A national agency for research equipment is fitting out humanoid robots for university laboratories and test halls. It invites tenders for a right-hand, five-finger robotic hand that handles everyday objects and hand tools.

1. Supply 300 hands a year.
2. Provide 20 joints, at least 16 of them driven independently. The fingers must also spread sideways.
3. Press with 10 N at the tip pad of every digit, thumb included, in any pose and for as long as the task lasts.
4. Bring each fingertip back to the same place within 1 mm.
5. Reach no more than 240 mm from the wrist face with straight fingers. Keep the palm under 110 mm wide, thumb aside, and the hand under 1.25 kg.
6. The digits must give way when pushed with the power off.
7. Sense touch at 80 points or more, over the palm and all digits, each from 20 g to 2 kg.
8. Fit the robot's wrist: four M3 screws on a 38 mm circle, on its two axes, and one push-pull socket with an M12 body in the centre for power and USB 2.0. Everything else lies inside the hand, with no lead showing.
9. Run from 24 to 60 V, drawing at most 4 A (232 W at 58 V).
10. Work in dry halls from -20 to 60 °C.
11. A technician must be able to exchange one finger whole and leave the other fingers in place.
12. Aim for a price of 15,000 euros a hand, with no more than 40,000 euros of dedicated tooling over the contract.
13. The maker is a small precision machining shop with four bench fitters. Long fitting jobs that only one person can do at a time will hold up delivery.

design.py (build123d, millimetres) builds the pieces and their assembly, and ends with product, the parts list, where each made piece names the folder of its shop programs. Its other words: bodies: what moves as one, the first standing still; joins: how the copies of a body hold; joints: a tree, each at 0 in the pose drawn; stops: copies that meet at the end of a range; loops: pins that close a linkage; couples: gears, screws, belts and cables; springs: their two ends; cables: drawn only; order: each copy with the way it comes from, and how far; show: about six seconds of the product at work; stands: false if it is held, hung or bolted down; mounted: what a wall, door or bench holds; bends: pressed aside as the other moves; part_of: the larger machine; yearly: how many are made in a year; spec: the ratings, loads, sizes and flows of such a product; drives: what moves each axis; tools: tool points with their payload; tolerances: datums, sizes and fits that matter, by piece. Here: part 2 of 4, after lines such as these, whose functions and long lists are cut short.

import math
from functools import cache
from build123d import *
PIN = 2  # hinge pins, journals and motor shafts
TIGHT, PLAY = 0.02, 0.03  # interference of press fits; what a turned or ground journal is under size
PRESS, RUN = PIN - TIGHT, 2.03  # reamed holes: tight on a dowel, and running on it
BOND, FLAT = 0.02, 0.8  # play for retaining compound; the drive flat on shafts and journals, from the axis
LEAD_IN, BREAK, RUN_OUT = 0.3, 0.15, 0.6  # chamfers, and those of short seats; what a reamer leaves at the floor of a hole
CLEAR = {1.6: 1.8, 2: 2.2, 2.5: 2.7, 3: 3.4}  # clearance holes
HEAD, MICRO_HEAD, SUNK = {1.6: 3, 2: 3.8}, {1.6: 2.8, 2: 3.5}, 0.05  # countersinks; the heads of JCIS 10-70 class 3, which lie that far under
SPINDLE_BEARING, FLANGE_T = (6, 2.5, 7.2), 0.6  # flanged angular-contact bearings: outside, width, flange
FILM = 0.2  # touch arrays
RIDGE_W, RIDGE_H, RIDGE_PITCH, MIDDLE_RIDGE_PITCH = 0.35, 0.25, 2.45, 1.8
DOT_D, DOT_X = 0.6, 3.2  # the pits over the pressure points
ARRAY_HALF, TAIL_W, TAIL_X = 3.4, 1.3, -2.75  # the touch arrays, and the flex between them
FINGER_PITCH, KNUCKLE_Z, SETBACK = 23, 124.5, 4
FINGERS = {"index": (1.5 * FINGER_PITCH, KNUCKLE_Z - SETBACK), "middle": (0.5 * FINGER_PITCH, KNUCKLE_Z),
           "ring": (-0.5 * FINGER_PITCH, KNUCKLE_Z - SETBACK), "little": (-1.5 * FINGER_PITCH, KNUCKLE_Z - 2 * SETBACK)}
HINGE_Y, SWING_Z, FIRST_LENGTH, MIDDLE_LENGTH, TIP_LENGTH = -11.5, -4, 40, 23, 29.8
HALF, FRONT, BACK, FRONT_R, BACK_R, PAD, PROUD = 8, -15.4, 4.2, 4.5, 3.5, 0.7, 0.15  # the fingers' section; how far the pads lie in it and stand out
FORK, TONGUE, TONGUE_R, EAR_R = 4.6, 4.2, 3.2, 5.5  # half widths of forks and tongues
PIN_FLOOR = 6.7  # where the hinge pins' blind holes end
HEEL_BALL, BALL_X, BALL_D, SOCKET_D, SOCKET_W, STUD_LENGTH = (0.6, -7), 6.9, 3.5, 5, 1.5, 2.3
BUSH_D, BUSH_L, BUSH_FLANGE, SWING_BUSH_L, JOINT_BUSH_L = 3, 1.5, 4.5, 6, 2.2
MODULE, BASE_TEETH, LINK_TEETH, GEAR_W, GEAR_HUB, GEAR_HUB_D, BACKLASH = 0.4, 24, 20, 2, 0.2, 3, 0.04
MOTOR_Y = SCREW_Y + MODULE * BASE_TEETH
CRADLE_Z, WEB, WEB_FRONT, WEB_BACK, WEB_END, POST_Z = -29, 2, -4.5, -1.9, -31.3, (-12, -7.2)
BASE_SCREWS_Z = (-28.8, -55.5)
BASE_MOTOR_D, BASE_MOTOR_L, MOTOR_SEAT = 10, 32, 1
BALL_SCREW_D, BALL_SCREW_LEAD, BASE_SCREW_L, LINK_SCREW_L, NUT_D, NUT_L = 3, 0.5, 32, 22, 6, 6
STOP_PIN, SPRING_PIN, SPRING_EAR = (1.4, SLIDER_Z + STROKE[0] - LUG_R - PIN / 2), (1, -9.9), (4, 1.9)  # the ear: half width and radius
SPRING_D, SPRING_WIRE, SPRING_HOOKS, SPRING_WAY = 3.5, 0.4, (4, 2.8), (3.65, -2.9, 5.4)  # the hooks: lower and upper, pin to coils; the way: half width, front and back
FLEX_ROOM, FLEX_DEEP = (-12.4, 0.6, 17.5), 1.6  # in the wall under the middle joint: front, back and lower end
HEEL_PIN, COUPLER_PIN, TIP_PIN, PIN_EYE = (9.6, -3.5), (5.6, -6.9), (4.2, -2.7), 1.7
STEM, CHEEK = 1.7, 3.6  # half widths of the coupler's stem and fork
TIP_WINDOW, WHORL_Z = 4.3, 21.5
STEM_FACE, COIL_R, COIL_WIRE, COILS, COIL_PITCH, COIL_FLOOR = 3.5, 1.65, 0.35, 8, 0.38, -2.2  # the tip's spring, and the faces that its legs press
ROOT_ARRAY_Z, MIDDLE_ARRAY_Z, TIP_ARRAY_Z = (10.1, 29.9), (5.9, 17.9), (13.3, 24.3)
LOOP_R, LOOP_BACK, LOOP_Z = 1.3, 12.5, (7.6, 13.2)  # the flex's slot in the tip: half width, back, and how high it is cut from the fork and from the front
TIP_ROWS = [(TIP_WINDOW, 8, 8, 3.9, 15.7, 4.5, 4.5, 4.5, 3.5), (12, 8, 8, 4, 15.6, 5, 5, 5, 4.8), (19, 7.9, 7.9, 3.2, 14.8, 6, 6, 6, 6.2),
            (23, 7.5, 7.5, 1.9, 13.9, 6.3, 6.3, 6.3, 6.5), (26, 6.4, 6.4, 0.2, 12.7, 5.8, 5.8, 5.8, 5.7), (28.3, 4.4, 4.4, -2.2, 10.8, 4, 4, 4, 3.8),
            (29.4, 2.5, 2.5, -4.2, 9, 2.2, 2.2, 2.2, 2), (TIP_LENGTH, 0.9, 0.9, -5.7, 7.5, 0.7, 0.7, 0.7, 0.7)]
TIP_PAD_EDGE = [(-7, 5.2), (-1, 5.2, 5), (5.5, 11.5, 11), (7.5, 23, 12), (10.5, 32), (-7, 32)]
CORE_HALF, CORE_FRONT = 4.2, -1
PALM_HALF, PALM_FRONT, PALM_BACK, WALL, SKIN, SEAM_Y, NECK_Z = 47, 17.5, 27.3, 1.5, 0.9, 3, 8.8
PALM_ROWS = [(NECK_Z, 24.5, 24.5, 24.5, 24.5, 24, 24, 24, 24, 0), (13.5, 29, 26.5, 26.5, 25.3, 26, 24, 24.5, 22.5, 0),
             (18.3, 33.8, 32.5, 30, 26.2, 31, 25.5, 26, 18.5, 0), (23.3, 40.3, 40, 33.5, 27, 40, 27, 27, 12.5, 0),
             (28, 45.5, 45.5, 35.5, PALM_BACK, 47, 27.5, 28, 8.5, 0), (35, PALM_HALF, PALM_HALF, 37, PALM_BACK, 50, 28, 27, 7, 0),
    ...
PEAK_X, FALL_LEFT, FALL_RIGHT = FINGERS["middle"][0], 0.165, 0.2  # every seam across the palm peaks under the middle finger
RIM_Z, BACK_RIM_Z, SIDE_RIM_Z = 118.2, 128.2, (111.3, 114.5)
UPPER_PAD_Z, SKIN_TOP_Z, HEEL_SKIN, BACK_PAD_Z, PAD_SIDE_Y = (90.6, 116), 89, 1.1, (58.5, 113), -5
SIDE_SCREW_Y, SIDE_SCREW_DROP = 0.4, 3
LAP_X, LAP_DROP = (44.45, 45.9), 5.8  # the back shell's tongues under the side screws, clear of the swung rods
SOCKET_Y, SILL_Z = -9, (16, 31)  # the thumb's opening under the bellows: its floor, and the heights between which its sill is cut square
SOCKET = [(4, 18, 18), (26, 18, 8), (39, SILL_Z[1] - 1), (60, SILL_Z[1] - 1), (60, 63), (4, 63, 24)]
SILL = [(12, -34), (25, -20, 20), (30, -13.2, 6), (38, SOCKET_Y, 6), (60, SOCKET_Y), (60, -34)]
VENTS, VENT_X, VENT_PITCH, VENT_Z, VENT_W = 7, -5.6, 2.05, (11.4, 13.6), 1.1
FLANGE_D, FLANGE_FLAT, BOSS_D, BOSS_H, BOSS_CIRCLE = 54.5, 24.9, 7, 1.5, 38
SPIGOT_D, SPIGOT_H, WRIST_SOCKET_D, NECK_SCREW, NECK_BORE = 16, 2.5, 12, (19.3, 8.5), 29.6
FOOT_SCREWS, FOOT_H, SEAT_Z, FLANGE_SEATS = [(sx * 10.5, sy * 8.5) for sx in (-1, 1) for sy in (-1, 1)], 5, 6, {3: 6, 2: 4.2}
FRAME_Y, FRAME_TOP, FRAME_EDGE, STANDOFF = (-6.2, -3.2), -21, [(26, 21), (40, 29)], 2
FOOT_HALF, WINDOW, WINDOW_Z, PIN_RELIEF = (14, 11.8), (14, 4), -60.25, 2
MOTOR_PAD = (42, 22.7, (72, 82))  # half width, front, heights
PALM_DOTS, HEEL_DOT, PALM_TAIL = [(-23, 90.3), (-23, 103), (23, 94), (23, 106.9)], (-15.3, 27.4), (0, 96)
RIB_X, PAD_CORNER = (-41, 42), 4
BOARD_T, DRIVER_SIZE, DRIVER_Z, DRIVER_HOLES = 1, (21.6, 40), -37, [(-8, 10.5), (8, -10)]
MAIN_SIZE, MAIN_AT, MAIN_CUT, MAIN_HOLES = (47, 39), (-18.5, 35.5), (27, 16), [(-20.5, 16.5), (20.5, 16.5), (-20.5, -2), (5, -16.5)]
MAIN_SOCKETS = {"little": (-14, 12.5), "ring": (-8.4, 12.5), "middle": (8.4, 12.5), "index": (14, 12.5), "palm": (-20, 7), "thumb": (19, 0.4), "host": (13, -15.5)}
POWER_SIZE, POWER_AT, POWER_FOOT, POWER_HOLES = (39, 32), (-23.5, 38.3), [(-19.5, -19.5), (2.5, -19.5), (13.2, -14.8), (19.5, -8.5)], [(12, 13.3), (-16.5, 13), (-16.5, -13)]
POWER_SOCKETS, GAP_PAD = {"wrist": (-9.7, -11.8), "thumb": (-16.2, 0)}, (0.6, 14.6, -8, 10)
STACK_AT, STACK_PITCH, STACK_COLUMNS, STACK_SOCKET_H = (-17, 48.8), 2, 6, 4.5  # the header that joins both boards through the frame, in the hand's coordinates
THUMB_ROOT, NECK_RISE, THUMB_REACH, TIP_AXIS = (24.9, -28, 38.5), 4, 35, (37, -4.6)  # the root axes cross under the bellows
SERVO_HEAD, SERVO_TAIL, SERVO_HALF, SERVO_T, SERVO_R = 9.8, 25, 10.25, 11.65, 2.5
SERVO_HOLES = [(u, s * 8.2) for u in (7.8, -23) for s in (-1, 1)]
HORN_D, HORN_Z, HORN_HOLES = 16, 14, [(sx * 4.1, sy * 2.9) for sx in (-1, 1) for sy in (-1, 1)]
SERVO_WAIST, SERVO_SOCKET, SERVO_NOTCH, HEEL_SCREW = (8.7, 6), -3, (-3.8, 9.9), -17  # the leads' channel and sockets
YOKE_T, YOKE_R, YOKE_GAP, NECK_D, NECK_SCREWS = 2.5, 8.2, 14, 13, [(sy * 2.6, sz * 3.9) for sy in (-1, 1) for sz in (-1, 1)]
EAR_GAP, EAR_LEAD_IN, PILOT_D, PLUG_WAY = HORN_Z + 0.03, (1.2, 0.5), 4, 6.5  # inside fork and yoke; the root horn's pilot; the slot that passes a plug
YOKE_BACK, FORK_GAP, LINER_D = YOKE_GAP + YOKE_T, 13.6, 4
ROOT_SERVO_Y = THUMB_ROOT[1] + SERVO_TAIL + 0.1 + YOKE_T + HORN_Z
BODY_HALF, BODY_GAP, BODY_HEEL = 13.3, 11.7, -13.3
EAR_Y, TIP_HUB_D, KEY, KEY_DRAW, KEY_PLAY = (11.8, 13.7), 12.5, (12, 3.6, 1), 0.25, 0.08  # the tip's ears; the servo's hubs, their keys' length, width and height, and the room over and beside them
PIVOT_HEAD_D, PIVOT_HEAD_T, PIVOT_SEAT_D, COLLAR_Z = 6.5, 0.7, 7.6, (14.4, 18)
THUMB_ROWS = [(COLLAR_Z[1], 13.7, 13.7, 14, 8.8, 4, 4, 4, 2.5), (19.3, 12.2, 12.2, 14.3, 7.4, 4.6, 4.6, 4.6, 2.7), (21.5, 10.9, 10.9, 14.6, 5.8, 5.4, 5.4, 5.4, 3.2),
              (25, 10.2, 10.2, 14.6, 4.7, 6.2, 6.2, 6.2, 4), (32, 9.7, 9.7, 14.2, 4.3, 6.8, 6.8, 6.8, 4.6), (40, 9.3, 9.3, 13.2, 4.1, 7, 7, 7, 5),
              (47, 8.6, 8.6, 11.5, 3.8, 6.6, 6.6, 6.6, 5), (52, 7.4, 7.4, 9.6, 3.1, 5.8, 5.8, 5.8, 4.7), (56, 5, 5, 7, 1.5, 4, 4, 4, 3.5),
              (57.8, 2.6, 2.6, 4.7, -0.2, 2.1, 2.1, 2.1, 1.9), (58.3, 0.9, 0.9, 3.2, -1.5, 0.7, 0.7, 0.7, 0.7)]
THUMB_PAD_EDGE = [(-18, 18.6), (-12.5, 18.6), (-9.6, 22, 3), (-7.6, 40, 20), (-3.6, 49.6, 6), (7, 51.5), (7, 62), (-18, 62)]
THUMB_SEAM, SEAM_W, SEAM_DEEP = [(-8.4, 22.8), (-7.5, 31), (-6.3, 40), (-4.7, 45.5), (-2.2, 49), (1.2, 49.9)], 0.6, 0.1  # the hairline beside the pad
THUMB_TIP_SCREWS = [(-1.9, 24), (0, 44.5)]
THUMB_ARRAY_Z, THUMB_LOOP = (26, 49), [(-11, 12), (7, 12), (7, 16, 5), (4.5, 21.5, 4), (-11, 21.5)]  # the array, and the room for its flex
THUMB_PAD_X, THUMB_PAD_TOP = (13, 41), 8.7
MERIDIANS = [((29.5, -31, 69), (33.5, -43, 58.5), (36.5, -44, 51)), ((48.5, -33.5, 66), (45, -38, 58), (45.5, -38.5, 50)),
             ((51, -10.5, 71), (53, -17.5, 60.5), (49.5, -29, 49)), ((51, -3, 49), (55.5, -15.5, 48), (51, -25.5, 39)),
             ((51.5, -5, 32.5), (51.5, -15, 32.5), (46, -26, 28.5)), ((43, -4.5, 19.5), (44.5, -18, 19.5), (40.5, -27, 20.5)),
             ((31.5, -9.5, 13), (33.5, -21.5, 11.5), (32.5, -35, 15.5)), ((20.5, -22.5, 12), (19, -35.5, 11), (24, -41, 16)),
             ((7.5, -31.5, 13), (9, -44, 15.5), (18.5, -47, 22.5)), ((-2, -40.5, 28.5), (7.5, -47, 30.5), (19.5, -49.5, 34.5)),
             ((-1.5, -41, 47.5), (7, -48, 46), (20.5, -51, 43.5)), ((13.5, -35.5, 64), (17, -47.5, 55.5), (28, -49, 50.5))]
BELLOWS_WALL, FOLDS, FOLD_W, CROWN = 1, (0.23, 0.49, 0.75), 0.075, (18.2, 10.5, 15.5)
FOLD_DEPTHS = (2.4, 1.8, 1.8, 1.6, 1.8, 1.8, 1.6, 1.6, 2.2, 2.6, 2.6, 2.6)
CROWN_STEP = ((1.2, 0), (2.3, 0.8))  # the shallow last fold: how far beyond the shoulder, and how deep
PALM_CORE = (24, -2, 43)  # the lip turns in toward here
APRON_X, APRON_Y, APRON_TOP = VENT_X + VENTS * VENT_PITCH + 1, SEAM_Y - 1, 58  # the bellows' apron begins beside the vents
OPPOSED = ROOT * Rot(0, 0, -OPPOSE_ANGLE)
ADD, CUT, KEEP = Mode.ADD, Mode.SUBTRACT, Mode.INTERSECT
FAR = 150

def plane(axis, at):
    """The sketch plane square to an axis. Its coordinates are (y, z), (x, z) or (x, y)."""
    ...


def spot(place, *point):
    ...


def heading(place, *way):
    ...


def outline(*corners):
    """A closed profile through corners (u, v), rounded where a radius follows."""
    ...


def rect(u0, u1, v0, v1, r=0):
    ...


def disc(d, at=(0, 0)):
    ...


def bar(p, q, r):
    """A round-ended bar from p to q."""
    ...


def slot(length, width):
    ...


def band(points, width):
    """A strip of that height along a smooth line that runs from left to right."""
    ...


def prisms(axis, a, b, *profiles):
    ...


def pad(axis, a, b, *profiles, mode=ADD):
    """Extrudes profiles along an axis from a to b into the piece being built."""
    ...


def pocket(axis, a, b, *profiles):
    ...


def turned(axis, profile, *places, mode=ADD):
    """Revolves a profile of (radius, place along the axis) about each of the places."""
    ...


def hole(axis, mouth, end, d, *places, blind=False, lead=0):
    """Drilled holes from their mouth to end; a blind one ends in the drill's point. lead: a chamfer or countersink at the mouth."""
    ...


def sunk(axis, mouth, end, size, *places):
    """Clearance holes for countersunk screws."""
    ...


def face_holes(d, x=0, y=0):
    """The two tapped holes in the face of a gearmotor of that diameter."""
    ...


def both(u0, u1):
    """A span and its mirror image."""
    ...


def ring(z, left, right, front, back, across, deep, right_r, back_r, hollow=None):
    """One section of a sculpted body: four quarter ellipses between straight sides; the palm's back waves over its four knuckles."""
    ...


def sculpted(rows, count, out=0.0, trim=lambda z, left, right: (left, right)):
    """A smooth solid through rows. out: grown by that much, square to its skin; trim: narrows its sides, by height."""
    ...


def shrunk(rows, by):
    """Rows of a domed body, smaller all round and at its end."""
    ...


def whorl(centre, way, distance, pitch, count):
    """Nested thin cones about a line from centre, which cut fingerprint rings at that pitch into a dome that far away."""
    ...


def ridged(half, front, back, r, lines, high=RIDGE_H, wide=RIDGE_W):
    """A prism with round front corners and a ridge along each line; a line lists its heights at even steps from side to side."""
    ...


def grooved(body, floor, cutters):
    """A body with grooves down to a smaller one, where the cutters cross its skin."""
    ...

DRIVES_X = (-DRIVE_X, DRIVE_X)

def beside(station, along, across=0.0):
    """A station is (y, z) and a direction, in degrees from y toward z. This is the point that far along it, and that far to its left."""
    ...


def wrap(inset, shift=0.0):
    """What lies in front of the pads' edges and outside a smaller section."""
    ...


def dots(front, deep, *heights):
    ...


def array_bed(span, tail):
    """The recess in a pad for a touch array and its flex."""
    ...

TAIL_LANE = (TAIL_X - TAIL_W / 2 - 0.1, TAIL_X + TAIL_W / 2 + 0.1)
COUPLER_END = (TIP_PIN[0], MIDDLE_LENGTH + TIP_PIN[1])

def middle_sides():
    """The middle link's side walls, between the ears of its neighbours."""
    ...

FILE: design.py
def make_finger_middle_pad():
    with BuildPart() as skin:
        add(ridged(HALF + PROUD, FRONT - HINGE_Y - PROUD, BACK - HINGE_Y, FRONT_R + PROUD, [[k * MIDDLE_RIDGE_PITCH + rise for rise in (-1.8, -2.1, -2.2, -2.1, -1.8)] for k in range(14)]))
        pad("z", -4, MIDDLE_LENGTH + 2, wrap(PAD, -HINGE_Y), mode=KEEP)
        for x0, x1 in both(TONGUE, HALF + 1):
            pocket("x", x0, x1, rect(-7, 20, -5, MIDDLE_LENGTH + 3) - middle_sides())
        pocket("x", -HALF - 1, HALF + 1, rect(-7, 20, -5, -3.2), rect(-7, 20, MIDDLE_LENGTH, MIDDLE_LENGTH + 3))
        lap = lambda thick: (disc(2 * (TONGUE_R + thick), (0, MIDDLE_LENGTH)) - disc(2 * TONGUE_R, (0, MIDDLE_LENGTH))) & rect(-7, -1.6, MIDDLE_LENGTH, MIDDLE_LENGTH + 4)
        crest = TONGUE_R + PAD + PROUD  # on the lap the ridges lie flush, and pass under the tip's roof
        beads = [disc(2 * RIDGE_W, beside((0, MIDDLE_LENGTH, 177 - k * math.degrees(MIDDLE_RIDGE_PITCH / crest)), crest - RIDGE_W)) for k in (1, 2)]
        pad("x", -TONGUE, TONGUE, lap(PAD + PROUD - RIDGE_H) + beads)
        pocket("y", -TONGUE_R - FILM, -TONGUE_R, array_bed(MIDDLE_ARRAY_Z, (MIDDLE_ARRAY_Z[1], MIDDLE_LENGTH)))
        pocket("z", EAR_R - 1.5, MIDDLE_ARRAY_Z[0] + 2.5, (wrap(PAD, -HINGE_Y) - wrap(PAD - FILM, -HINGE_Y)) & rect(-FORK - FLEX_DEEP, 0, -FAR, 0))  # the flex leaves by the side wall
        pocket("x", *TAIL_LANE, lap(FILM))
        dots(-TONGUE_R - PAD, 0, 7.1, 15.3)
    return skin.part


def make_coupler():
    """Turns the tip link by 81 degrees while the middle joint turns by 95. Its back closes the window in the finger."""
    fork_z = 14.8
    with BuildPart() as coupler:
        side = outline((4.45, COUPLER_PIN[1]), (6.9, COUPLER_PIN[1]), (6.9, 4, 2), (13.6, 8.5, 2), (13.6, 21.5, 2), (7.5, 25.5, 1.5), (4.45, 21.5))
        pad("x", -CHEEK, CHEEK, side + [disc(2 * PIN_EYE - 0.2, pin) for pin in (COUPLER_PIN, COUPLER_END)])
        for x0, x1 in both(STEM, CHEEK):
            pocket("x", x0, x1, rect(0, 20, -12, fork_z))
        pocket("x", -STEM - 0.1, STEM + 0.1, rect(0, 20, fork_z + 2.6, 30))
        hole("x", STEM, -STEM, RUN, COUPLER_PIN)
        hole("x", CHEEK, -CHEEK, PIN + BOND, COUPLER_END, lead=BREAK)  # the eyes are too thin for a press fit: the pin is bonded
    return coupler.part


# ---------------------------------------------------------------- fingertip, about the tip joint's axis
@cache
def tip_dome(inset=0.0):
    return sculpted(shrunk(TIP_ROWS, inset), 18)


def tip_core():
    return outline((CORE_FRONT, TIP_WINDOW), (10, TIP_WINDOW), (10, 25), (3.9, 25, 2), (CORE_FRONT, 19, 2))


def film_on(metal, span, half=ARRAY_HALF):
    """A touch array on the front of a side profile, between two heights."""
    with BuildPart() as array:
        pad("x", -half, half, (Pos(-FILM, 0) * metal - metal) & rect(-FAR, FAR, *span))
    return array.part


def make_fingertip_link():
    with BuildPart() as tip:
        extrude(Face(ring(*TIP_ROWS[0])), amount=TIP_WINDOW + TONGUE_R, dir=(0, 0, -1))
        pad("x", -HALF - 1, HALF + 1, outline((-3.3, -TONGUE_R, 3.1), (17, -TONGUE_R), (17, TIP_WINDOW + 1), (-4.9, TIP_WINDOW + 1), (-3.3, 0.5)), mode=KEEP)
        pocket("y", -6, 17, rect(-FORK, FORK, -6, TIP_WINDOW - 0.1, 1.3))
        add(tip_dome())
        pocket("x", -HALF - 1, HALF + 1, outline(*TIP_PAD_EDGE))
        pad("x", -CORE_HALF, CORE_HALF, tip_core())  # under the pad
        pad("x", -STEM, STEM, outline((STEM_FACE, -2), (6.6, -2, 2), (6.6, TIP_WINDOW + 1), (STEM_FACE, TIP_WINDOW + 1)) + disc(2 * PIN_EYE, TIP_PIN))
        pocket("y", 9, 17, rect(-CHEEK - 0.1, CHEEK + 0.1, 0, 5.8, 1.3))
        pocket("x", FORK, HALF, bar(TIP_PIN, (TIP_PIN[0], -6), 1.3))  # the coupler's pin goes in here
        hole("x", STEM, -STEM, RUN, TIP_PIN)
        hole("x", HALF, -PIN_FLOOR, PRESS, (0, 0), blind=True)
        pocket("z", TONGUE_R, LOOP_Z[0], bar((0.5 - ARRAY_HALF, CORE_FRONT - 1.05), (ARRAY_HALF - 0.5, CORE_FRONT - 1.05), 1.05))  # the touch array is threaded through here
        x = -STEM - 0.1 - LOOP_R  # its flex bends in this slot
        pocket("z", TONGUE_R, LOOP_Z[0], bar((x, CORE_FRONT - 0.8), (x, LOOP_BACK - LOOP_R), LOOP_R))
        pocket("y", CORE_FRONT - 1, LOOP_BACK, bar((x, LOOP_Z[0]), (x, LOOP_Z[1] - LOOP_R), LOOP_R))
    return tip.part


def make_fingertip_pad():
    with BuildPart() as skin:
        add(grooved(tip_dome(), tip_dome(RIDGE_H), whorl((0, 10.5, WHORL_Z - 3.5), (0, -1, 0.27), 13.5, 1, 14)))
        pad("x", -HALF - 1, HALF + 1, outline(*TIP_PAD_EDGE), mode=KEEP)
        pocket("x", -CORE_HALF, CORE_HALF, tip_core())
        add(film_on(tip_core(), (TIP_WINDOW, TIP_ARRAY_Z[1] + 0.1), ARRAY_HALF + 0.1), mode=CUT)
        dots(-3.7, 0.8, 13.9)
        dots(-2, 0.6, 20.5)
    return skin.part


COIL_ENDS, COIL_LEGS = (-82, -36), (2.9, 3.4)  # where the legs leave the coils, from y toward z, and their lengths


def coil_point(end, along):
    """A point of the tip spring's wire, that far out on one of its legs."""
    way, a = 2 * end - 1, math.radians(COIL_ENDS[end])
    length = COIL_PITCH * (COILS + (COIL_ENDS[1] - COIL_ENDS[0]) / 360)
    return Vector(way * length / 2, COIL_R * math.cos(a) - way * along * math.sin(a), COIL_R * math.sin(a) + way * along * math.cos(a))


def make_tip_spring():
    """Round the tip pin, between the middle link's slot and the tip's stem. It straightens the tip with 2 to 4.6 N mm, and so takes up the play of coupler and pins.
    The wire works between 530 and 1190 MPa."""
    end = coil_point(1, 0).X + COIL_WIRE / 2
    with BuildPart() as spring:
        turned("x", [(COIL_R + across * COIL_WIRE / 2, along * end) for across, along in ((-1, -1), (1, -1), (1, 1), (-1, 1))])
        for k, length in enumerate(COIL_LEGS):
            start = coil_point(k, 0)
            add(Solid.make_cylinder(COIL_WIRE / 2 - 0.005, length, Plane(start, z_dir=coil_point(k, length) - start)))
    return spring.part


SPRING_ENDS = [Vector(0, *pin) for pin in (STOP_PIN, SPRING_PIN)]
SPRING_LENGTH = (SPRING_ENDS[1] - SPRING_ENDS[0]).length - sum(SPRING_HOOKS)


def make_knuckle_spring():
    """Hooked on the stop pin and the heel's pin. With 2 N on the straight finger, 1 of them wound in, it keeps both rods pushing against the finger's weight (1.4 N),
    so that sliders and ball joints lie on one side of their play. At 90 degrees it pulls 4.5 N: its hooks work between 550 and 1260 MPa, half the wire's strength."""
    return tube(SPRING_D, SPRING_D - 2 * SPRING_WIRE, 0, SPRING_LENGTH)


# ---------------------------------------------------------------- palm, in the hand's coordinates
NECK_SCREWS_AT = [(sx * NECK_SCREW[0], sy * NECK_SCREW[1]) for sy in (-1, 1) for sx in (-1, 1)]
WRIST_HOLES = [(BOSS_CIRCLE / 2 * c, BOSS_CIRCLE / 2 * s) for c, s in ((1, 0), (0, 1), (-1, 0), (0, -1))]
SIDE_SCREWS = [(side, (SIDE_SCREW_Y, rim - SIDE_SCREW_DROP)) for side, rim in zip((-1, 1), SIDE_RIM_Z)]
ROOT_SEAT_Y = ROOT_SERVO_Y - SERVO_T
ROOT_SCREWS = [(THUMB_ROOT[0] + u, THUMB_ROOT[2] + v) for u, v in SERVO_HOLES[2:]]
BOARD_SCREWS = [(x + u, z + DRIVER_Z + v) for x, z in FINGERS.values() for u, v in DRIVER_HOLES] + [(MAIN_AT[0] + u, MAIN_AT[1] + v) for u, v in MAIN_HOLES]
POWER_SCREWS = [(POWER_AT[0] - u, POWER_AT[1] + v) for u, v in POWER_HOLES]
BASE_SCREWS = [(x, z + dz) for x, z in FINGERS.values() for dz in BASE_SCREWS_Z]


@cache
def palm(out=0.0):
    """The palm's outer shape, or a layer outside it."""
    return sculpted(PALM_ROWS, 34, out)


def palm_room(shoulders=0.0):
    """Inside the shells. Their wall thickens at both sides of the neck, for its screws, and by shoulders under the side screws."""
    def trim(z, *widths):
        neck = NECK_BORE / 2 + 2.3 * math.log(1 + math.exp((z - 13.6) / 1.3)) * 1.3
        return [min(width, neck) - shoulders * (1 - math.cos(math.pi * min(max((z - rim + 13) / 9, 0), 1))) / 2 for width, rim in zip(widths, SIDE_RIM_Z)]
    return sculpted(PALM_ROWS, 34, -WALL, trim)


def peaked(z, x):
    """The height at x of a seam that peaks at z."""
    return z - (PEAK_X - x) * FALL_LEFT if x < PEAK_X else z - (x - PEAK_X) * FALL_RIGHT


def seam(z, left=-PALM_HALF - 4, right=PALM_HALF + 4, r=0):
    return [(left, peaked(z, left), r), (PEAK_X, z, 30), (right, peaked(z, right), r)]


def shell(front, back, room):
    """The palm's wall between two depths."""
    with BuildPart() as wall:
        add(palm())
        add(room, mode=CUT)
        pad("y", front, back, rect(-FAR, FAR, 0, FAR), mode=KEEP)
        hole("z", NECK_Z, NECK_Z + 4.8, 2, *[p for p in NECK_SCREWS_AT if front < p[1] < back], blind=True)
    return wall.part

def make_palm_cover():
    with BuildPart() as cover:
        add(shell(-FAR, SEAM_Y, palm_room()))
        rib = prisms("y", -FAR / 3, 0.5 - PALM_FRONT, outline(*seam(SKIN_TOP_Z + 0.1, *RIB_X), *seam(UPPER_PAD_Z[0] - 0.1, *RIB_X)[::-1]))[0]  # between the two pads
        add((rib & palm(HEEL_SKIN)).cut(palm(-WALL / 2)))
        for side, rim in zip((-1, 1), SIDE_RIM_Z):  # a ledge before each of the frame's ears, and room for the back shell's tongues
            ramp = lambda x0, z0, x1, z1: outline((side * x0, z0), (side * x1, z1), (side * x1, rim + 2), (side * x0, rim + 2))
            pad("y", -15.35, FRAME_Y[0] - 0.05, ramp(PALM_HALF - WALL + 0.3, rim - 11, LAP_X[0], rim - LAP_DROP))
            pocket("y", FRAME_Y[1] - 0.2, SEAM_Y, ramp(PALM_HALF - WALL - 0.1, rim - LAP_DROP - 2.8, LAP_X[1] + 0.05, rim - LAP_DROP - 0.3))
        pocket("y", -FAR, FAR, outline((-60, SIDE_RIM_Z[0]), (-43, SIDE_RIM_Z[0], 3.1), (-40, peaked(RIM_Z, -40), 4), (PEAK_X, RIM_Z, 30), (40, peaked(RIM_Z, 40), 3.1), (43.8, SIDE_RIM_Z[1], 2),
                                       (60, SIDE_RIM_Z[1]), (60, FAR), (-60, FAR)))
        pocket("y", -FAR, SOCKET_Y, outline(*SOCKET))
        pocket("z", *SILL_Z, outline(*SILL))  # the sloping wall ends in a land, and is whole under the bellows' rim
        pocket("y", -FAR, -17, *[bar((VENT_X + k * VENT_PITCH, VENT_Z[0]), (VENT_X + k * VENT_PITCH + 0.9, VENT_Z[1]), VENT_W / 2) for k in range(VENTS)])
        pocket("y", -PALM_FRONT - 1, -PALM_FRONT + WALL + 1, Pos(*PALM_TAIL) * slot(PLUG_WAY, 3.5))  # for the touch array's plug
        for side, at in SIDE_SCREWS:
            sunk("x", side * PALM_HALF, side * (PALM_HALF - WALL), 2, at)
    return cover.part


def make_back_shell():
    with BuildPart() as back:
        add(shell(SEAM_Y, FAR, palm_room(PALM_HALF - WALL - LAP_X[0] + 0.3)))
        for (side, at), rim in zip(SIDE_SCREWS, SIDE_RIM_Z):  # tongues that lap under the cover and shut the frame's ears in
            pad("y", FRAME_Y[1] + 0.05, SEAM_Y, rect(*sorted(side * x for x in LAP_X), rim - LAP_DROP, rim))
            hole("x", side * LAP_X[1], side * (LAP_X[0] - 0.4), 2, at, lead=0.2)
        left, *rest = seam(BACK_RIM_Z, -PALM_HALF + 1.5)
        pocket("y", -FAR, FAR, outline((-60, SIDE_RIM_Z[0]), (-PALM_HALF - 0.7, SIDE_RIM_Z[0]), (*left[:2], 7), *rest, (60, FAR), (-60, FAR)))
        for (x0, x1), rim in zip(both(PEAK_X * 3, 60)[::-1], SIDE_RIM_Z):
            pocket("x", x0, x1, outline((-10, rim), (10.5, rim, 3.1), (21, rim + 14), (-10, rim + 14)))
    return back.part


def pad_corners(z, way):
    """What rounds a pad's two corners on the palm's edges, at the seam that peaks at z; way: 1 if the pad lies above it."""
    spans, r = both(PALM_HALF - 3, PALM_HALF + 3), PAD_CORNER
    corner = lambda h: rect(PAD_SIDE_Y - r, PAD_SIDE_Y + 1, *sorted((h - way * 2, h + way * r))) - disc(2 * r, (PAD_SIDE_Y - r, h + way * r))
    return [solid for span, side in zip(spans, (1, -1)) for solid in prisms("x", *span, corner(peaked(z, side * (PALM_HALF + SKIN / 2)) + way * 0.2))]


def make_upper_palm_pad():
    """Wavy ridges over the palm's touch array."""
    lowest, highest = (3.6, 2.2, -3, 0.5, 1.2, 0.6, 1.4), (10.5, 8.5, 0.5, -1, -1.5, 2.5, 3.4)
    lines = [[82.2 + k * RIDGE_PITCH + a + (b - a) * (k / 13) ** 2 for a, b in zip(lowest, highest)] for k in range(14)]
    with BuildPart() as skin:
        add(ridged(PALM_HALF + SKIN, -PALM_FRONT - SKIN, 0, PALM_ROWS[-1][7] + SKIN, lines, 0.35, 0.6))
        pad("y", -FAR / 3, PAD_SIDE_Y, outline(*seam(UPPER_PAD_Z[0]), *seam(UPPER_PAD_Z[1])[::-1]), mode=KEEP)
        add(palm(), mode=CUT)
        add(pad_corners(UPPER_PAD_Z[0], 1) + pad_corners(UPPER_PAD_Z[1], -1), mode=CUT)
        pocket("y", -PALM_FRONT - FILM, -PALM_FRONT + 0.3, palm_array())
        hole("y", -PALM_FRONT - 2, -PALM_FRONT - SKIN + 0.2, DOT_D, *PALM_DOTS)
    return skin.part


def palm_array():
    return outline(*seam(UPPER_PAD_Z[0] + 3.5, -36, 38), *seam(UPPER_PAD_Z[1] - 3, -36, 38)[::-1]) & rect(-FAR, FAR, PALM_ROWS[11][0], FAR)


def apron_zone(gap=0.0):
    """Where the bellows' apron covers the palm in the skin's place."""
    left, top = APRON_X - gap, APRON_TOP + gap
    return outline((left, VENT_Z[0], 1), (60, VENT_Z[0]), (60, top), (THUMB_ROOT[0], top), (left, THUMB_ROOT[2]))


def make_palm_skin():
    vents = (VENT_X - 2, VENT_X + VENTS * VENT_PITCH + 0.6)
    lines = [band([(-41, z - 0.6), (-25, z - 0.2), (-5, z + 3), (15, z + 6), (50, z + 6)], 0.8) for z in (67.5 + k * 2.7 for k in range(5))]
    with BuildPart() as skin:
        add(palm(HEEL_SKIN))
        pad("y", -FAR / 3, 0, outline(*seam(SKIN_TOP_Z), (51, 15.2), (vents[0] + 1.5, 15.2, 1), (vents[0] - 1, 11.4, 2), (-51, 11.4)), mode=KEEP)
        pad("x", -FAR, FAR, outline((-FAR / 3, 0), (-20, 0), (PAD_SIDE_Y - 1, 20, 20), (PAD_SIDE_Y, 100), (-FAR / 3, 100)), mode=KEEP)
        pocket("y", -FAR, 0, apron_zone(0.1))
        add([s.cut(palm(HEEL_SKIN - 0.25)) for s in prisms("y", -FAR / 3, -12, *lines)], mode=CUT)
        add(palm(), mode=CUT)
        add([*pad_corners(SKIN_TOP_Z, -1), *[dot.cut(palm(HEEL_SKIN - 0.3)) for dot in prisms("x", -FAR / 3, -40, disc(DOT_D, HEEL_DOT))]], mode=CUT)
        add(bellows_room(-0.1, 4), mode=CUT)
        add(skin.solids().sort_by(SortBy.VOLUME)[-1], mode=Mode.REPLACE)
    return skin.part


def make_back_pad():
    edge = PALM_HALF - 1.2
    with BuildPart() as skin:
        add(palm(SKIN))
        pad("y", 20, FAR / 3, outline((edge, BACK_PAD_Z[0], 5), (-edge, BACK_PAD_Z[0], 5), *seam(BACK_PAD_Z[1], -edge, edge, 10)), mode=KEEP)
        add(palm(), mode=CUT)
    return skin.part


def bellows_net(inward=0.0):
    """Control points of the bellows, ring by ring from under the palm's skin to its flat crown; on its outside, or that far inside."""
    meridians, way = [], Vector(heading(OPPOSED, 1, 0, 0))
    steps = [(0, 0), (0.08, 0), *[(t + share * FOLD_W, deep) for t in FOLDS for share, deep in ((-0.7, 0), (-0.45, 1), (0.45, 1), (0.7, 0), (1.7, 0))], (1, 0)]
    for k, (lip, waist, shoulder) in enumerate([map(Vector, points) for points in MERIDIANS]):
        turn = 2 * math.pi * (k - 0.8) / len(MERIDIANS)
        crown = [Vector(spot(OPPOSED, CROWN[0], share * CROWN[1] * math.sin(turn), 0.5 + share * CROWN[2] * math.cos(turn))) for share in (1, 0.75)]
        along = (Vector(MERIDIANS[(k + 1) % len(MERIDIANS)][1]) - Vector(MERIDIANS[k - 1][1])).normalized()
        points = [lip + (Vector(PALM_CORE) - lip).normalized() * deep for deep in (7, 2.5)]
        for t, deep in steps:
            normal = along.cross((waist - lip) * (1 - t) + (shoulder - waist) * t).normalized()
            points.append(lip * (1 - t) ** 2 + waist * (2 * t * (1 - t)) + shoulder * t * t + normal * (FOLD_DEPTHS[k] * deep))
        points += [shoulder + (crown[0] - shoulder).normalized() * far + along.cross(crown[0] - shoulder).normalized() * deep for far, deep in CROWN_STEP] + crown
        normals = [along.cross(b - a).normalized() for a, b in zip(points, points[1:-1])]
        mitres = [normals[0], *((a + b) / (1 + a.dot(b)) for a, b in zip(normals, normals[1:])), -way, -way]
        meridians.append([p + mitre * inward for p, mitre in zip(points, mitres)])
    return [list(points) for points in zip(*meridians)]


def arcs(points):
    """The Bezier spans of the smooth closed line inside a ring of control points."""
    return [[(a + b * 4 + c) / 6, (b * 2 + c) / 3, (b + c * 2) / 3, (b + c * 4 + d) / 6] for a, b, c, d in zip(*[points[k:] + points[:k] for k in range(4)])]


def patches(net):
    """A smooth skin over rings of control points, from the first ring to the last."""
    between = [[(p + q) / 2 for p, q in zip(a, b)] for a, b in zip(net, net[1:])]
    strips = [net] if len(net) == 2 else zip([net[0], *between[1:-1]], net[1:-1], [*between[1:-1], net[-1]])
    return [Face.make_bezier_surface(list(spans)) for strip in strips for spans in zip(*map(arcs, strip))]


def hoop(points):
    return Wire([Edge.make_bezier(*span) for span in arcs(points)])


def bellows_room(inward, rings):
    """All that the bellows' first rings enclose, from deep in the palm up to the crown."""
    net, way = bellows_net(inward)[:rings], Vector(heading(OPPOSED, 1, 0, 0))
    low, high = ([p + way * (height - (p - OPPOSED.position).dot(way)) for p in points] for points, height in ((net[0], -30), (net[-1], CROWN[0] - inward)))
    return Solid(Shell([Face(hoop(low)), *patches([low, net[0]]), *patches(net), *patches([net[-1], high]), Face(hoop(high))])).fix()


def bellows_wall():
    outer, inner = bellows_net(), bellows_net(BELLOWS_WALL)
    return Solid(Shell([*patches(outer), Face(hoop(outer[-1])), *patches(inner), Face(hoop(inner[-1])), *patches([outer[0], inner[0]])])).fix()


def make_bellows():
    """Of a soft compound, 40 Shore A. Its lip is bonded to the cover and to the skin's edge; under the thumb and behind it, an apron laps the cover and takes the pull in shear."""
    with BuildPart() as bellows:
        add(palm(HEEL_SKIN))
        pad("y", -FAR / 3, SEAM_Y, apron_zone(), mode=KEEP)
        pad("x", 0, FAR, outline((-FAR / 3, 0), (APRON_Y - 15, 0), (APRON_Y, 20, 20), (APRON_Y, APRON_TOP, PAD_CORNER), (-FAR / 3, APRON_TOP)), mode=KEEP)
        add(bellows_room(BELLOWS_WALL / 2, 4), mode=CUT)
        add(bellows_wall())
        add([OPPOSED * neck for neck in prisms("x", CROWN[0] - 3, CROWN[0] + 3, disc(NECK_D, (0, NECK_RISE)))], mode=CUT)
        add(palm(), mode=CUT)
    return bellows.part


FLANGE_PROFILE = [*[(FLANGE_D / 2 - inward, z) for inward, z in ((2.6, BOSS_H), (0, 3.7), (0, 5.5), (2.6, NECK_Z - 0.5), (3.4, NECK_Z - 0.5), (3.4, NECK_Z))],
                  *[(SPIGOT_D / 2 - 0.02 - inward, NECK_Z + up) for inward, up in ((0, 0), (0, SPIGOT_H - LEAD_IN), (LEAD_IN, SPIGOT_H))]]


def make_wrist_flange():
    top = NECK_Z + SPIGOT_H
    with BuildPart() as flange:
        turned("z", [(0, BOSS_H), *FLANGE_PROFILE, (0, top)])
        pad("z", 0, top, rect(-FAR, FAR, -FLANGE_FLAT, FLANGE_FLAT), mode=KEEP)
        pad("z", 0, BOSS_H, *[disc(BOSS_D, p) for p in WRIST_HOLES])
        hole("z", 0, top, WRIST_SOCKET_D, (0, 0))  # M12 x 1 for the wrist socket
        hole("z", 0, 7, 3, *WRIST_HOLES, blind=True)
        for size, places in ((3, FOOT_SCREWS), (2, NECK_SCREWS_AT)):
            hole("z", BOSS_H, SEAT_Z, FLANGE_SEATS[size], *places)
            hole("z", BOSS_H, NECK_Z, CLEAR[size], *places)
    return flange.part


HEADERS = {"thumb": (MAIN_AT[0] + MAIN_SOCKETS["thumb"][0], MAIN_AT[1] + MAIN_SOCKETS["thumb"][1]), "wrist": (POWER_AT[0] - POWER_SOCKETS["wrist"][0], POWER_AT[1] + POWER_SOCKETS["wrist"][1])}


def make_palm_frame():
    """Carries the four fingers, the thumb and all boards. It stands on the flange, and the shells hold its two ears."""
    (x, _, z), half = THUMB_ROOT, PALM_HALF - WALL - 0.3
    steps = [p for fx, fz in FINGERS.values() for p in ((min(fx + FINGER_PITCH / 2, half), fz + FRAME_TOP), (max(fx - FINGER_PITCH / 2, -half), fz + FRAME_TOP))]
    foot = NECK_Z + FOOT_H
    with BuildPart() as frame:
        pad("y", *FRAME_Y, outline((-half, 44), (-44, 32), (-28, 21.5), (-14, foot + 1), (-14, foot - 1), (14, foot - 1), (14, foot + 1), *FRAME_EDGE, (half, 40), *steps))
        pad("y", *FRAME_Y, *[outline(*[(side * (half - inward), top - drop) for inward, drop in ((0, 0), (1.5, 0), (5, 18), (0, 18))]) for side, (_, top) in SIDE_SCREWS])
        pad("z", NECK_Z, foot, rect(-FOOT_HALF[0], FOOT_HALF[0], -FOOT_HALF[1], FOOT_HALF[1], 3))
        pad("y", FRAME_Y[1], ROOT_SEAT_Y + 2, outline((-3, foot + 10), (14, foot + 5), *FRAME_EDGE, (40, z + 20), (-3, z + 20)))
        pad("y", FRAME_Y[0] - STANDOFF, FRAME_Y[0], *[disc(4.4, p) for p in BOARD_SCREWS])
        pad("y", FRAME_Y[1], FRAME_Y[1] + STANDOFF, *[bar(p, (-2, p[1]), 2.2) if p[0] > -10 else disc(4.4, p) for p in POWER_SCREWS])
        pad("y", ROOT_SEAT_Y, FOOT_HALF[1], rect(-3, x + HORN_D / 2, z - SERVO_HALF - 2.5, z + SERVO_HALF + 2.5, 1))  # walls at its tail and sides keep the root servo from tilting
        pocket("y", ROOT_SEAT_Y, FOOT_HALF[1], rect(x - SERVO_TAIL - 0.03, 60, z - SERVO_HALF - 0.03, z + SERVO_HALF + 0.03, 1.6))
        pocket("y", -20, ROOT_SEAT_Y - 2, bar((x, z), (70, z), 18), *[bar(p, (x, p[1]), 2.6) for p in ROOT_SCREWS])
        pocket("y", -20, 20, bar((x, z), (70, z), HORN_D / 2 + 0.3), rect(-6, 6, foot + 2.5, foot + 8.2, 2.6), *[Pos(fx, fz + WINDOW_Z) * slot(*WINDOW) for fx, fz in FINGERS.values()],
               Pos(*STACK_AT) * rect(-7, 7, -4.5, 4.5, 1.6))
        pocket("y", FRAME_Y[0], FRAME_Y[0] + PIN_RELIEF, Pos(*HEADERS["thumb"]) * rect(-4.5, 4.5, -7.5, 7.5, 1.6))  # the headers' pins stand 2.5 out of the boards, and end 1.5 from these floors
        pocket("y", FRAME_Y[1] - PIN_RELIEF, FRAME_Y[1], Pos(*HEADERS["wrist"]) * rect(-4.4, 4.4, -5, 5, 1.6))
        pocket("y", WEB_FRONT, FRAME_Y[1], *[rect(fx - WEB - 0.03, fx + WEB + 0.03, fz + WINDOW_Z, fz) for fx, fz in FINGERS.values()])
        hole("z", NECK_Z, foot + 1.5, SPIGOT_D, (0, 0))
        hole("z", NECK_Z, foot, 3, *FOOT_SCREWS)
        sunk("y", ROOT_SEAT_Y - 2, ROOT_SEAT_Y, 2, *ROOT_SCREWS)
        sunk("y", FRAME_Y[0], WEB_FRONT, 2, *BASE_SCREWS)
        hole("y", FRAME_Y[0] - STANDOFF, FRAME_Y[1] + 1, 2, *BOARD_SCREWS)
        hole("y", FRAME_Y[1] + STANDOFF, FRAME_Y[0], 2, *POWER_SCREWS)
    return frame.part


def board(profile, holes):
    with BuildPart() as bare:
        pad("z", 0, BOARD_T, profile)
        hole("z", 0, BOARD_T, CLEAR[2], *holes)
    return bare.part


def corners(size):
    return [(sx * size[0] / 2, sy * size[1] / 2) for sx, sy in ((-1, -1), (1, -1), (1, 1), (-1, 1))]


DRIVER_OUTLINE = corners(DRIVER_SIZE)
POWER_OUTLINE = [*POWER_FOOT, *corners(POWER_SIZE)[2:]]
MAIN_OUTLINE = [(MAIN_CUT[0] - MAIN_SIZE[0] / 2, -MAIN_SIZE[1] / 2), *corners(MAIN_SIZE)[1:], (-MAIN_SIZE[0] / 2, MAIN_CUT[1] - MAIN_SIZE[1] / 2)]


def make_driver_board():
    """One finger's controller and three motor bridges."""
    return board(outline(*DRIVER_OUTLINE), DRIVER_HOLES)


def make_main_board():
    """Controller, inertial sensor, the host's USB, the digits' bus and the fingers' fuses."""
    return board(outline(*MAIN_OUTLINE), MAIN_HOLES)


def make_power_board():
    """Fuse, clamp, over-voltage cut-off and the two 15 V converters."""
    return board(outline(*POWER_OUTLINE), POWER_HOLES)


# ---------------------------------------------------------------- thumb
BODY_SCREWS = [(-8.2, -23), (8.2, -23), *[(TIP_AXIS[0] + u, TIP_AXIS[1] + v) for u, v in (SERVO_HOLES[0], *SERVO_HOLES[2:])]]


def make_thumb_root_bracket():
    """On the root servo's horn; holds the second servo by its tail. About the crossing of both root axes."""
    inner, outer, half = SERVO_TAIL + 0.1, SERVO_TAIL + 0.1 + YOKE_T, 10.7
    with BuildPart() as bracket:
        pad("y", 17, outer, rect(-half, half, -HORN_Z + 0.2, HORN_Z - 0.2, 1))
        pocket("x", -half, half, rect(0, inner, -SERVO_T - 0.03, SERVO_T + 0.03))
        sunk("y", inner, outer, 2, *HORN_HOLES)
        hole("y", outer, inner, PILOT_D, (0, 0), lead=LEAD_IN)
        for s in (-1, 1):
            sunk("z", s * (HORN_Z - 0.2), s * SERVO_T, 2, *[(v, -u) for u, v in SERVO_HOLES[2:]])
    return bracket.part


def stirrup(*half):
    """A U round a servo, from the corners of one of its halves."""
    return outline(*half, *[(u, -v, *r) for u, v, *r in half[::-1]])


def ear_end(end):
    """The inside of an ear that ends there, with the lead-in for its horn."""
    way, (length, rise) = math.copysign(1, end), EAR_LEAD_IN
    return (end - way * length, EAR_GAP), (end + way * length, EAR_GAP + 2 * rise)


def make_thumb_fork():
    """Turns on the second servo; its neck passes through the bellows to the yoke."""
    gap, back, ear, outer = FORK_GAP, 16, HORN_D / 2 - 0.5, HORN_Z + YOKE_T
    with BuildPart() as fork:
        pad("y", -ear, ear, stirrup((gap, SERVO_T + 0.3, 2.6), (9.6, EAR_GAP, 2.6), *ear_end(-ear), (-10, outer), (10.2, outer, 4), (back, SERVO_T + 1.3, 4)))
        pad("z", -20, 20, outline((-ear, -ear, ear), (3, -ear, 8), (12, -5, 4), (20, -5), (20, 5), (12, 5, 4), (3, ear, 8), (-ear, ear, ear)), mode=KEEP)
        pad("x", gap, THUMB_REACH - YOKE_BACK + 0.5, disc(NECK_D - 0.05, (0, NECK_RISE)))
        hole("x", THUMB_REACH, gap, 2, *[(y, z + NECK_RISE) for y, z in NECK_SCREWS])
        hole("x", THUMB_REACH, gap, LINER_D, (0, NECK_RISE))
        for s in (-1, 1):
            sunk("z", s * (HORN_Z + YOKE_T), s * HORN_Z, 2, *HORN_HOLES)
    return fork.part


def make_thumb_yoke():
    """About the thumb's bend axis; its ears are screwed to the horns of the third servo."""
    with BuildPart() as yoke:
        pad("z", -YOKE_R, YOKE_R, stirrup((-YOKE_GAP, EAR_GAP, 1.6), *ear_end(YOKE_R + 0.5), (10, HORN_Z + YOKE_T), (-YOKE_BACK, HORN_Z + YOKE_T, 4)))
        pad("y", -20, 20, rect(-30, YOKE_R + 0.5, -YOKE_R, YOKE_R, 7), mode=KEEP)
        fillet([edge for edge in yoke.edges() if abs(edge.center().Y) > HORN_Z + YOKE_T - 0.01 and edge.center().X > YOKE_R - 7], 0.6)
        hole("x", -YOKE_BACK, -YOKE_BACK + 0.5, NECK_D, (0, 0))
        pocket("x", -YOKE_BACK, -YOKE_GAP, slot(PLUG_WAY, LINER_D))  # passes the neck lead's plug
        sunk("x", -YOKE_GAP, -YOKE_BACK, 2, *NECK_SCREWS)
        for s in (-1, 1):
            sunk("y", s * (HORN_Z + YOKE_T), s * HORN_Z, 2, *HORN_HOLES)
    return yoke.part


def make_thumb_body():
    """Two side plates and a stepped back, round one servo that lies across and one that lies along."""
    u, v = TIP_AXIS
    top, heel, back, tail = 7.5, BODY_HEEL, -17, -25.6
    with BuildPart() as body:
        pad("y", -BODY_HALF, BODY_HALF, outline((heel, top), (heel, tail), (11.4, tail), (14, back, 5), (48.2, back), (48.2, top)))
        along = [e for e in body.edges() if abs(abs(e.center().Y) - BODY_HALF) < 0.01]
        fillet([e for e in along if e.center().X > 11 and e.center().Z < back + 0.01] + [e for e in along if abs(e.center().X - heel) < 0.01], 1.6)
        pad("y", -20, 20, outline((heel - 1, -7.3), (heel - 1, tail - 1), (46.4, tail - 1), (46.4, back, 0), (48, -13.5, 2), (46.4, -8.8, 1.5), (u, -8.8), (u - 8.2, v + 2.5), (24.6, top + 0.5),
                                  (HORN_D / 2 + 0.3, top + 0.5), (HORN_D / 2 + 0.3, 0), (0, 0), (-4, -7.3)), mode=KEEP)
        pocket("z", tail, top, rect(-SERVO_HALF - 0.03, SERVO_HALF + 0.25, -BODY_GAP, BODY_GAP, 1.5))
        pocket("y", -BODY_GAP, BODY_GAP, rect(0, 60, v - SERVO_HALF - 0.1, top + 1))
        pocket("y", -20, 20, disc(HORN_D + 0.6), disc(2 * YOKE_R + 0.8, TIP_AXIS))
        for s in (-1, 1):
            sunk("y", s * BODY_HALF, s * (BODY_GAP - 0.3), 2, *BODY_SCREWS)
        sunk("x", heel, -SERVO_HALF, 2, (0, HEEL_SCREW))
    return body.part


def flex_ramp():
    """Under the thumb pad's nose, for the tip's flex."""
    floor, end = TIP_AXIS[1] + SERVO_HALF, THUMB_PAD_X[1]
    return prisms("y", -TAIL_W, TAIL_W, outline((end - 4, floor), (end + 2, floor), (end + 2, floor + 2.5)))


def make_thumb_pad():
    floor, (start, end) = TIP_AXIS[1] + SERVO_HALF, THUMB_PAD_X
    with BuildPart() as skin:
        pad("y", -11.6, 11.6, outline((start, floor), (end + 1.5, floor), (end, THUMB_PAD_TOP, 2), (start, THUMB_PAD_TOP, 1)))
        pad("z", THUMB_PAD_TOP - 0.5, THUMB_PAD_TOP + RIDGE_H, *[rect(x, x + 2 * RIDGE_W, -11, 11) for x in (start + 2 + k * RIDGE_PITCH for k in range(10))])
        pocket("z", floor, floor + FILM, rect(start + 4, end - 3, -7, 7))  # for the touch array
        add(flex_ramp(), mode=CUT)
    return skin.part


@cache
def thumb_dome(inset=0.0):
    return sculpted(shrunk(THUMB_ROWS, inset), 24)


def seam_line():
    return Edge.make_spline([Vector(0, *p) for p in THUMB_SEAM])


def thumb_tip_half(side):
    """About the tip's axis, z toward its end. Each half has an ear that its pivot screw clamps to the servo's hub; a key across the hub is bonded into it."""
    with BuildPart() as tip:
        extrude(Face(ring(*THUMB_ROWS[0])), amount=COLLAR_Z[1] + YOKE_R, dir=(0, 0, -1))
        ear = outline((-YOKE_R, 0), (-YOKE_R, COLLAR_Z[0] - 2, 3), (-11, COLLAR_Z[0], 2), (-15, COLLAR_Z[0]), (-15, 20), (10, 20), (10, 11.5), (4, 11.5, 1.8), (4, 7.5, 1.8), (7, 4)) + disc(2 * YOKE_R)
        pad("x", -15, 15, ear, mode=KEEP)
        pocket("x", -EAR_Y[0], EAR_Y[0], rect(-20, 7, -10, COLLAR_Z[0]), rect(-20, 20, -10, 11))
        add(grooved(thumb_dome(), thumb_dome(SEAM_DEEP), prisms("x", -15, 15, Face(plane("x", 0).to_local_coords(seam_line()).offset_2d(SEAM_W / 2)))))
        pocket("x", -15, 15, outline(*THUMB_PAD_EDGE))
        pocket("x", 0, -side * 20, rect(-FAR, FAR, -FAR, FAR))
        pocket("x", 0, side * 7, rect(-5.5, 1, 28.5, 39.5, 2.6))  # lightens it
        pocket("x", 0, side * (TAIL_W / 2 + 0.25), outline(*THUMB_LOOP))  # the halves close round the touch array's flex
        pocket("x", side * EAR_Y[0], side * (EAR_Y[0] + KEY[2] + KEY_DRAW), Rot(0, 0, 90) * slot(KEY[0] + 0.2, KEY[1] + KEY_PLAY))
        hole("x", side * EAR_Y[1], side * (EAR_Y[1] - PIVOT_HEAD_T), PIVOT_SEAT_D, (0, 0))
        if side > 0:
            hole("x", 15, 3.5, 4.2, *THUMB_TIP_SCREWS)
            hole("x", 3.5, 0, CLEAR[2], *THUMB_TIP_SCREWS)
        else:
            hole("x", 0, -5, 2, *THUMB_TIP_SCREWS, blind=True)
    return tip.part


def make_thumb_tip_front():
    return thumb_tip_half(1)


def make_thumb_tip_rear():
    return thumb_tip_half(-1)


def thumb_core():
    """The side profile of the thumb tip's halves, behind the pad."""
    return rect(-10, 6, THUMB_PAD_EDGE[2][1], THUMB_PAD_EDGE[5][1]) - outline(*THUMB_PAD_EDGE)

def make_thumb_tip_pad():
    lines = [Pos(0, z) * Rot(0, 0, 12) * rect(-20, 10, 0, 0.6) for z in (53.8, 55, 56.1, 57.1)]
    with BuildPart() as skin:
        add(grooved(thumb_dome(), thumb_dome(RIDGE_H), whorl((0, 8, 35), (0, -1, 0.13), 21.5, 1.45, 9) + prisms("x", -15, 15, *lines)))
        pad("x", -15, 15, outline(*THUMB_PAD_EDGE), mode=KEEP)
        add(film_on(thumb_core(), (THUMB_PAD_EDGE[2][1] + 1, THUMB_ARRAY_Z[1] + 0.1), ARRAY_HALF + 0.1), mode=CUT)
        add(skin.solids().sort_by(SortBy.VOLUME)[-1], mode=Mode.REPLACE)
    return skin.part


# ---------------------------------------------------------------- bought parts
GEAR_L = GEAR_HUB + GEAR_W
JOURNAL, SPINDLE_THREAD, MOTOR_SHAFT = 2 * SPINDLE_BEARING[1] + GEAR_L, (-0.4, 1.6), MOTOR_SEAT + FLANGE_T + GEAR_L  # the thread: from the gear's face


def round_part(*profile):
    with BuildPart() as part:
        turned("z", profile)
    return part.part


def tube(outer, inner, a, b):
    return round_part((inner / 2, a), (outer / 2, a), (outer / 2, b), (inner / 2, b))


def bearing(d, width, flange):
    """Outer and inner ring of a flanged miniature ball bearing; the flange lies on z = 0."""
    split, foot = 1.6, FLANGE_T - width
    return round_part((split + 0.05, foot), (d / 2, foot), (d / 2, 0), (flange / 2, 0), (flange / 2, FLANGE_T), (split + 0.05, FLANGE_T)), tube(2 * split, PIN, foot, FLANGE_T)


def flatted(shaft, end):
    """A shaft with the flat for a gear that reaches up to end."""
    with BuildPart() as part:
        add(shaft)
        pocket("z", end - GEAR_L, end, rect(FLAT + 0.005, PIN, -PIN, PIN))
    return part.part


def gearmotor(d, length):
    """Case and output shaft; the face lies on z = 0."""
    with BuildPart() as case:
        turned("z", [(0, -length), (d / 2, -length), (d / 2, -0.2), (d / 2 - 0.2, 0), (PIN / 2 + 0.03, 0), (PIN / 2 + 0.03, -4), (0, -4)])
        hole("z", 0, -3, 1.6, *face_holes(d))
    return case.part, flatted(Pos(0, 0, -3.9) * dowel(MOTOR_SHAFT + 3.9), MOTOR_SHAFT)


def ball_screw(length):
    """Its shoulder lies on z = 0; above it the journal, and a thread for the nut."""
    start, end = (JOURNAL + s for s in SPINDLE_THREAD)
    return flatted(round_part((0, -length), (BALL_SCREW_D / 2, -length), (BALL_SCREW_D / 2, 0), (PIN / 2, 0), (PIN / 2, start), (0.8, start), (0.8, end - 0.2), (0.6, end), (0, end)), JOURNAL)


def hexagon(flats):
    return outline(*[(flats / math.sqrt(3) * math.cos(k * math.pi / 3), flats / math.sqrt(3) * math.sin(k * math.pi / 3)) for k in range(6)])


def spindle_nut():
    with BuildPart() as nut:
        pad("z", 0, 1.3, hexagon(3.2))
        hole("z", 0, 1.3, 1.6, (0, 0))
    return nut.part


def dowel(length):
    return round_part((0, 0), (PIN / 2 - 0.2, 0), (PIN / 2, 0.2), (PIN / 2, length - 0.2), (PIN / 2 - 0.2, length), (0, length))


def bush(length, bore, flange=0.0, d=BUSH_D):
    """From z = 0, where its flange is, to the end that leads into its seat; the bore as it is after pressing."""
    back = [(BUSH_FLANGE / 2, 0), (BUSH_FLANGE / 2, flange), (d / 2, flange)] if flange else [(d / 2, 0)]
    return round_part((bore / 2 + 0.1, 0), *back, (d / 2, length - BREAK), (d / 2 - BREAK, length), (bore / 2, length), (bore / 2, 0.1))


def ball_joint():
    """Stud and socket about the ball's centre; the thread points to -z."""
    face = BALL_X - FORK
    with BuildPart() as stud:
        Sphere(BALL_D / 2)
        turned("z", [(0, -face - STUD_LENGTH), (1, -face - STUD_LENGTH), (1, -face), (1.5, -face), (1.5, 0.2 - face), (0.85, 0.5 - face), (0.85, 0), (0, 0)])
        pocket("z", 0.3, 2, hexagon(1.3))
    with BuildPart() as socket:
        Cylinder(SOCKET_D / 2, SOCKET_W)
        Sphere(BALL_D / 2 + 0.02, mode=CUT)
    return stud.part, socket.part


def cross_recess(top, size):
    pocket("z", top - 0.4 * size, top + 1, rect(-0.45 * size, 0.45 * size, -0.11 * size, 0.11 * size) + rect(-0.11 * size, 0.11 * size, -0.45 * size, 0.45 * size))


def sunk_screw(size, length):
    """About the mouth of its countersink."""
    rim, end = (MICRO_HEAD[size] - HEAD[size]) / 2, -SUNK - length
    with BuildPart() as screw:
        turned("z", [(0, -SUNK), (MICRO_HEAD[size] / 2, -SUNK), (MICRO_HEAD[size] / 2, rim), (size / 2, (size - HEAD[size]) / 2), (size / 2, end + 0.2), (size / 2 - 0.2, end), (0, end)])
        cross_recess(-SUNK, size)
    return screw.part


def headed_screw(size, length, head, high, socket=0.0):
    """A cap screw with that hexagon socket, or else one with a cross recess."""
    with BuildPart() as screw:
        turned("z", [(0, high), (head / 2, high, high / 3), (head / 2, 0), (size / 2, 0), (size / 2, 0.2 - length), (size / 2 - 0.2, -length), (0, -length)])
        if socket:
            pocket("z", high * 0.45, high, hexagon(socket))
        else:
            cross_recess(high, size)
    return screw.part


def servo_case(hubs=False):
    """The output's axis is z, the tail points to -x."""
    with BuildPart() as case:
        pad("z", -SERVO_T, SERVO_T, rect(-SERVO_TAIL, SERVO_HEAD, -SERVO_HALF, SERVO_HALF, SERVO_R))
        chamfer([e for e in case.edges() if abs(e.center().Z) > SERVO_T - 0.01], 0.9)
        for z in (-7, 6):
            pocket("z", z, z + 0.2, rect(-40, 40, -20, 20) - rect(0.2 - SERVO_TAIL, SERVO_HEAD - 0.2, 0.2 - SERVO_HALF, SERVO_HALF - 0.2, SERVO_R))
        for s in (-1, 1):
            hole("z", s * SERVO_T, s * (SERVO_T - 4.5), 2, *SERVO_HOLES)
            pocket("z", s * SERVO_T, s * (SERVO_T - 0.2), rect(SERVO_HOLES[2][0] + 2, SERVO_HOLES[0][0] - 2, 7.2, 7.4))  # the seam of its cap
            if hubs:
                hole("z", s * SERVO_T, s * (SERVO_T - 1.5), TIP_HUB_D + 0.2, (0, 0))
        hole("z", SERVO_T, -SERVO_T, 6.06, (0, 0))
        hole("y", SERVO_HALF, SERVO_HALF - 4.5, 2, (HEEL_SCREW, 0))
        pocket("z", -SERVO_WAIST[1], SERVO_WAIST[1], rect(SERVO_SOCKET, 20, -20, 20) - bar((-20, 0), (0, 0), SERVO_WAIST[0]))
        pocket("x", -SERVO_TAIL, 1.5 - SERVO_TAIL, *[Pos(SERVO_NOTCH[0], s * SERVO_NOTCH[1]) * rect(-1.8, 1.8, -0.7, 0.7) for s in (-1, 1)])
    return case.part


def servo_horn(sides):
    with BuildPart() as horn:
        pad("z", 0.5 - SERVO_T if len(sides) < 2 else -HORN_Z, HORN_Z, disc(6))
        for s in sides:
            pad("z", s * (SERVO_T + 0.05), s * HORN_Z, disc(HORN_D))
            hole("z", s * HORN_Z, s * SERVO_T, 2, *HORN_HOLES)
        if len(sides) < 2:
            pad("z", HORN_Z, HORN_Z + 1.5, disc(PILOT_D - PLAY))
    return horn.part


def servo_shaft():
    end = EAR_Y[0] + KEY[2]
    with BuildPart() as shaft:
        pad("z", -EAR_Y[0], EAR_Y[0], disc(6))
        for s in (-1, 1):
            pad("z", s * (SERVO_T - 1.45), s * EAR_Y[0], disc(TIP_HUB_D))
            pad("z", s * EAR_Y[0], s * end, slot(*KEY[:2]))
            hole("z", s * end, s * (end - 7), 2.5, (0, 0))
    return shaft.part


def film(axis, at, profile):
    with BuildPart() as array:
        pad(axis, at - FILM, at, profile)
    return array.part


def gap_pad():
    """Under the converters, as squeezed between the power board and the frame."""
    with BuildPart() as sheet:
        pad("z", -STANDOFF, 0, rect(*GAP_PAD))
    return sheet.part


def motor_pad():
    """Leads the base motors' heat into the back shell, as squeezed between them."""
    (half, front, heights), back = MOTOR_PAD, PALM_BACK - WALL
    with BuildPart() as sheet:
        pad("z", *heights, outline((-half, front), (half, front), (half, back - 0.5), (half - 2.5, back), (2.5 - half, back), (-half, back - 0.5)))
        pocket("z", *heights, *[disc(BASE_MOTOR_D, (x + dx, MOTOR_Y)) for x, _ in FINGERS.values() for dx in DRIVES_X])
    return sheet.part


def stack():
    """Socket and header between the boards' undersides, about their middle."""
    low, high, length = FRAME_Y[0] - STANDOFF, FRAME_Y[1] + STANDOFF, STACK_COLUMNS * STACK_PITCH
    pins = lambda w: [Pos((k + 0.5) * STACK_PITCH - length / 2, s * STACK_PITCH / 2) * rect(-w, w, -w, w) for k in range(STACK_COLUMNS) for s in (-1, 1)]
    with BuildPart() as socket:
        pad("y", low, low + STACK_SOCKET_H, rect(-length / 2, length / 2, -STACK_PITCH, STACK_PITCH))
        pocket("y", low + 0.6, low + STACK_SOCKET_H, *pins(0.35))
    with BuildPart() as header:
        pad("y", low + STACK_SOCKET_H + 0.1, high, rect(-length / 2, length / 2, -STACK_PITCH, STACK_PITCH))
        pad("y", low + 1.2, high, *pins(0.25))
    return socket.part, header.part
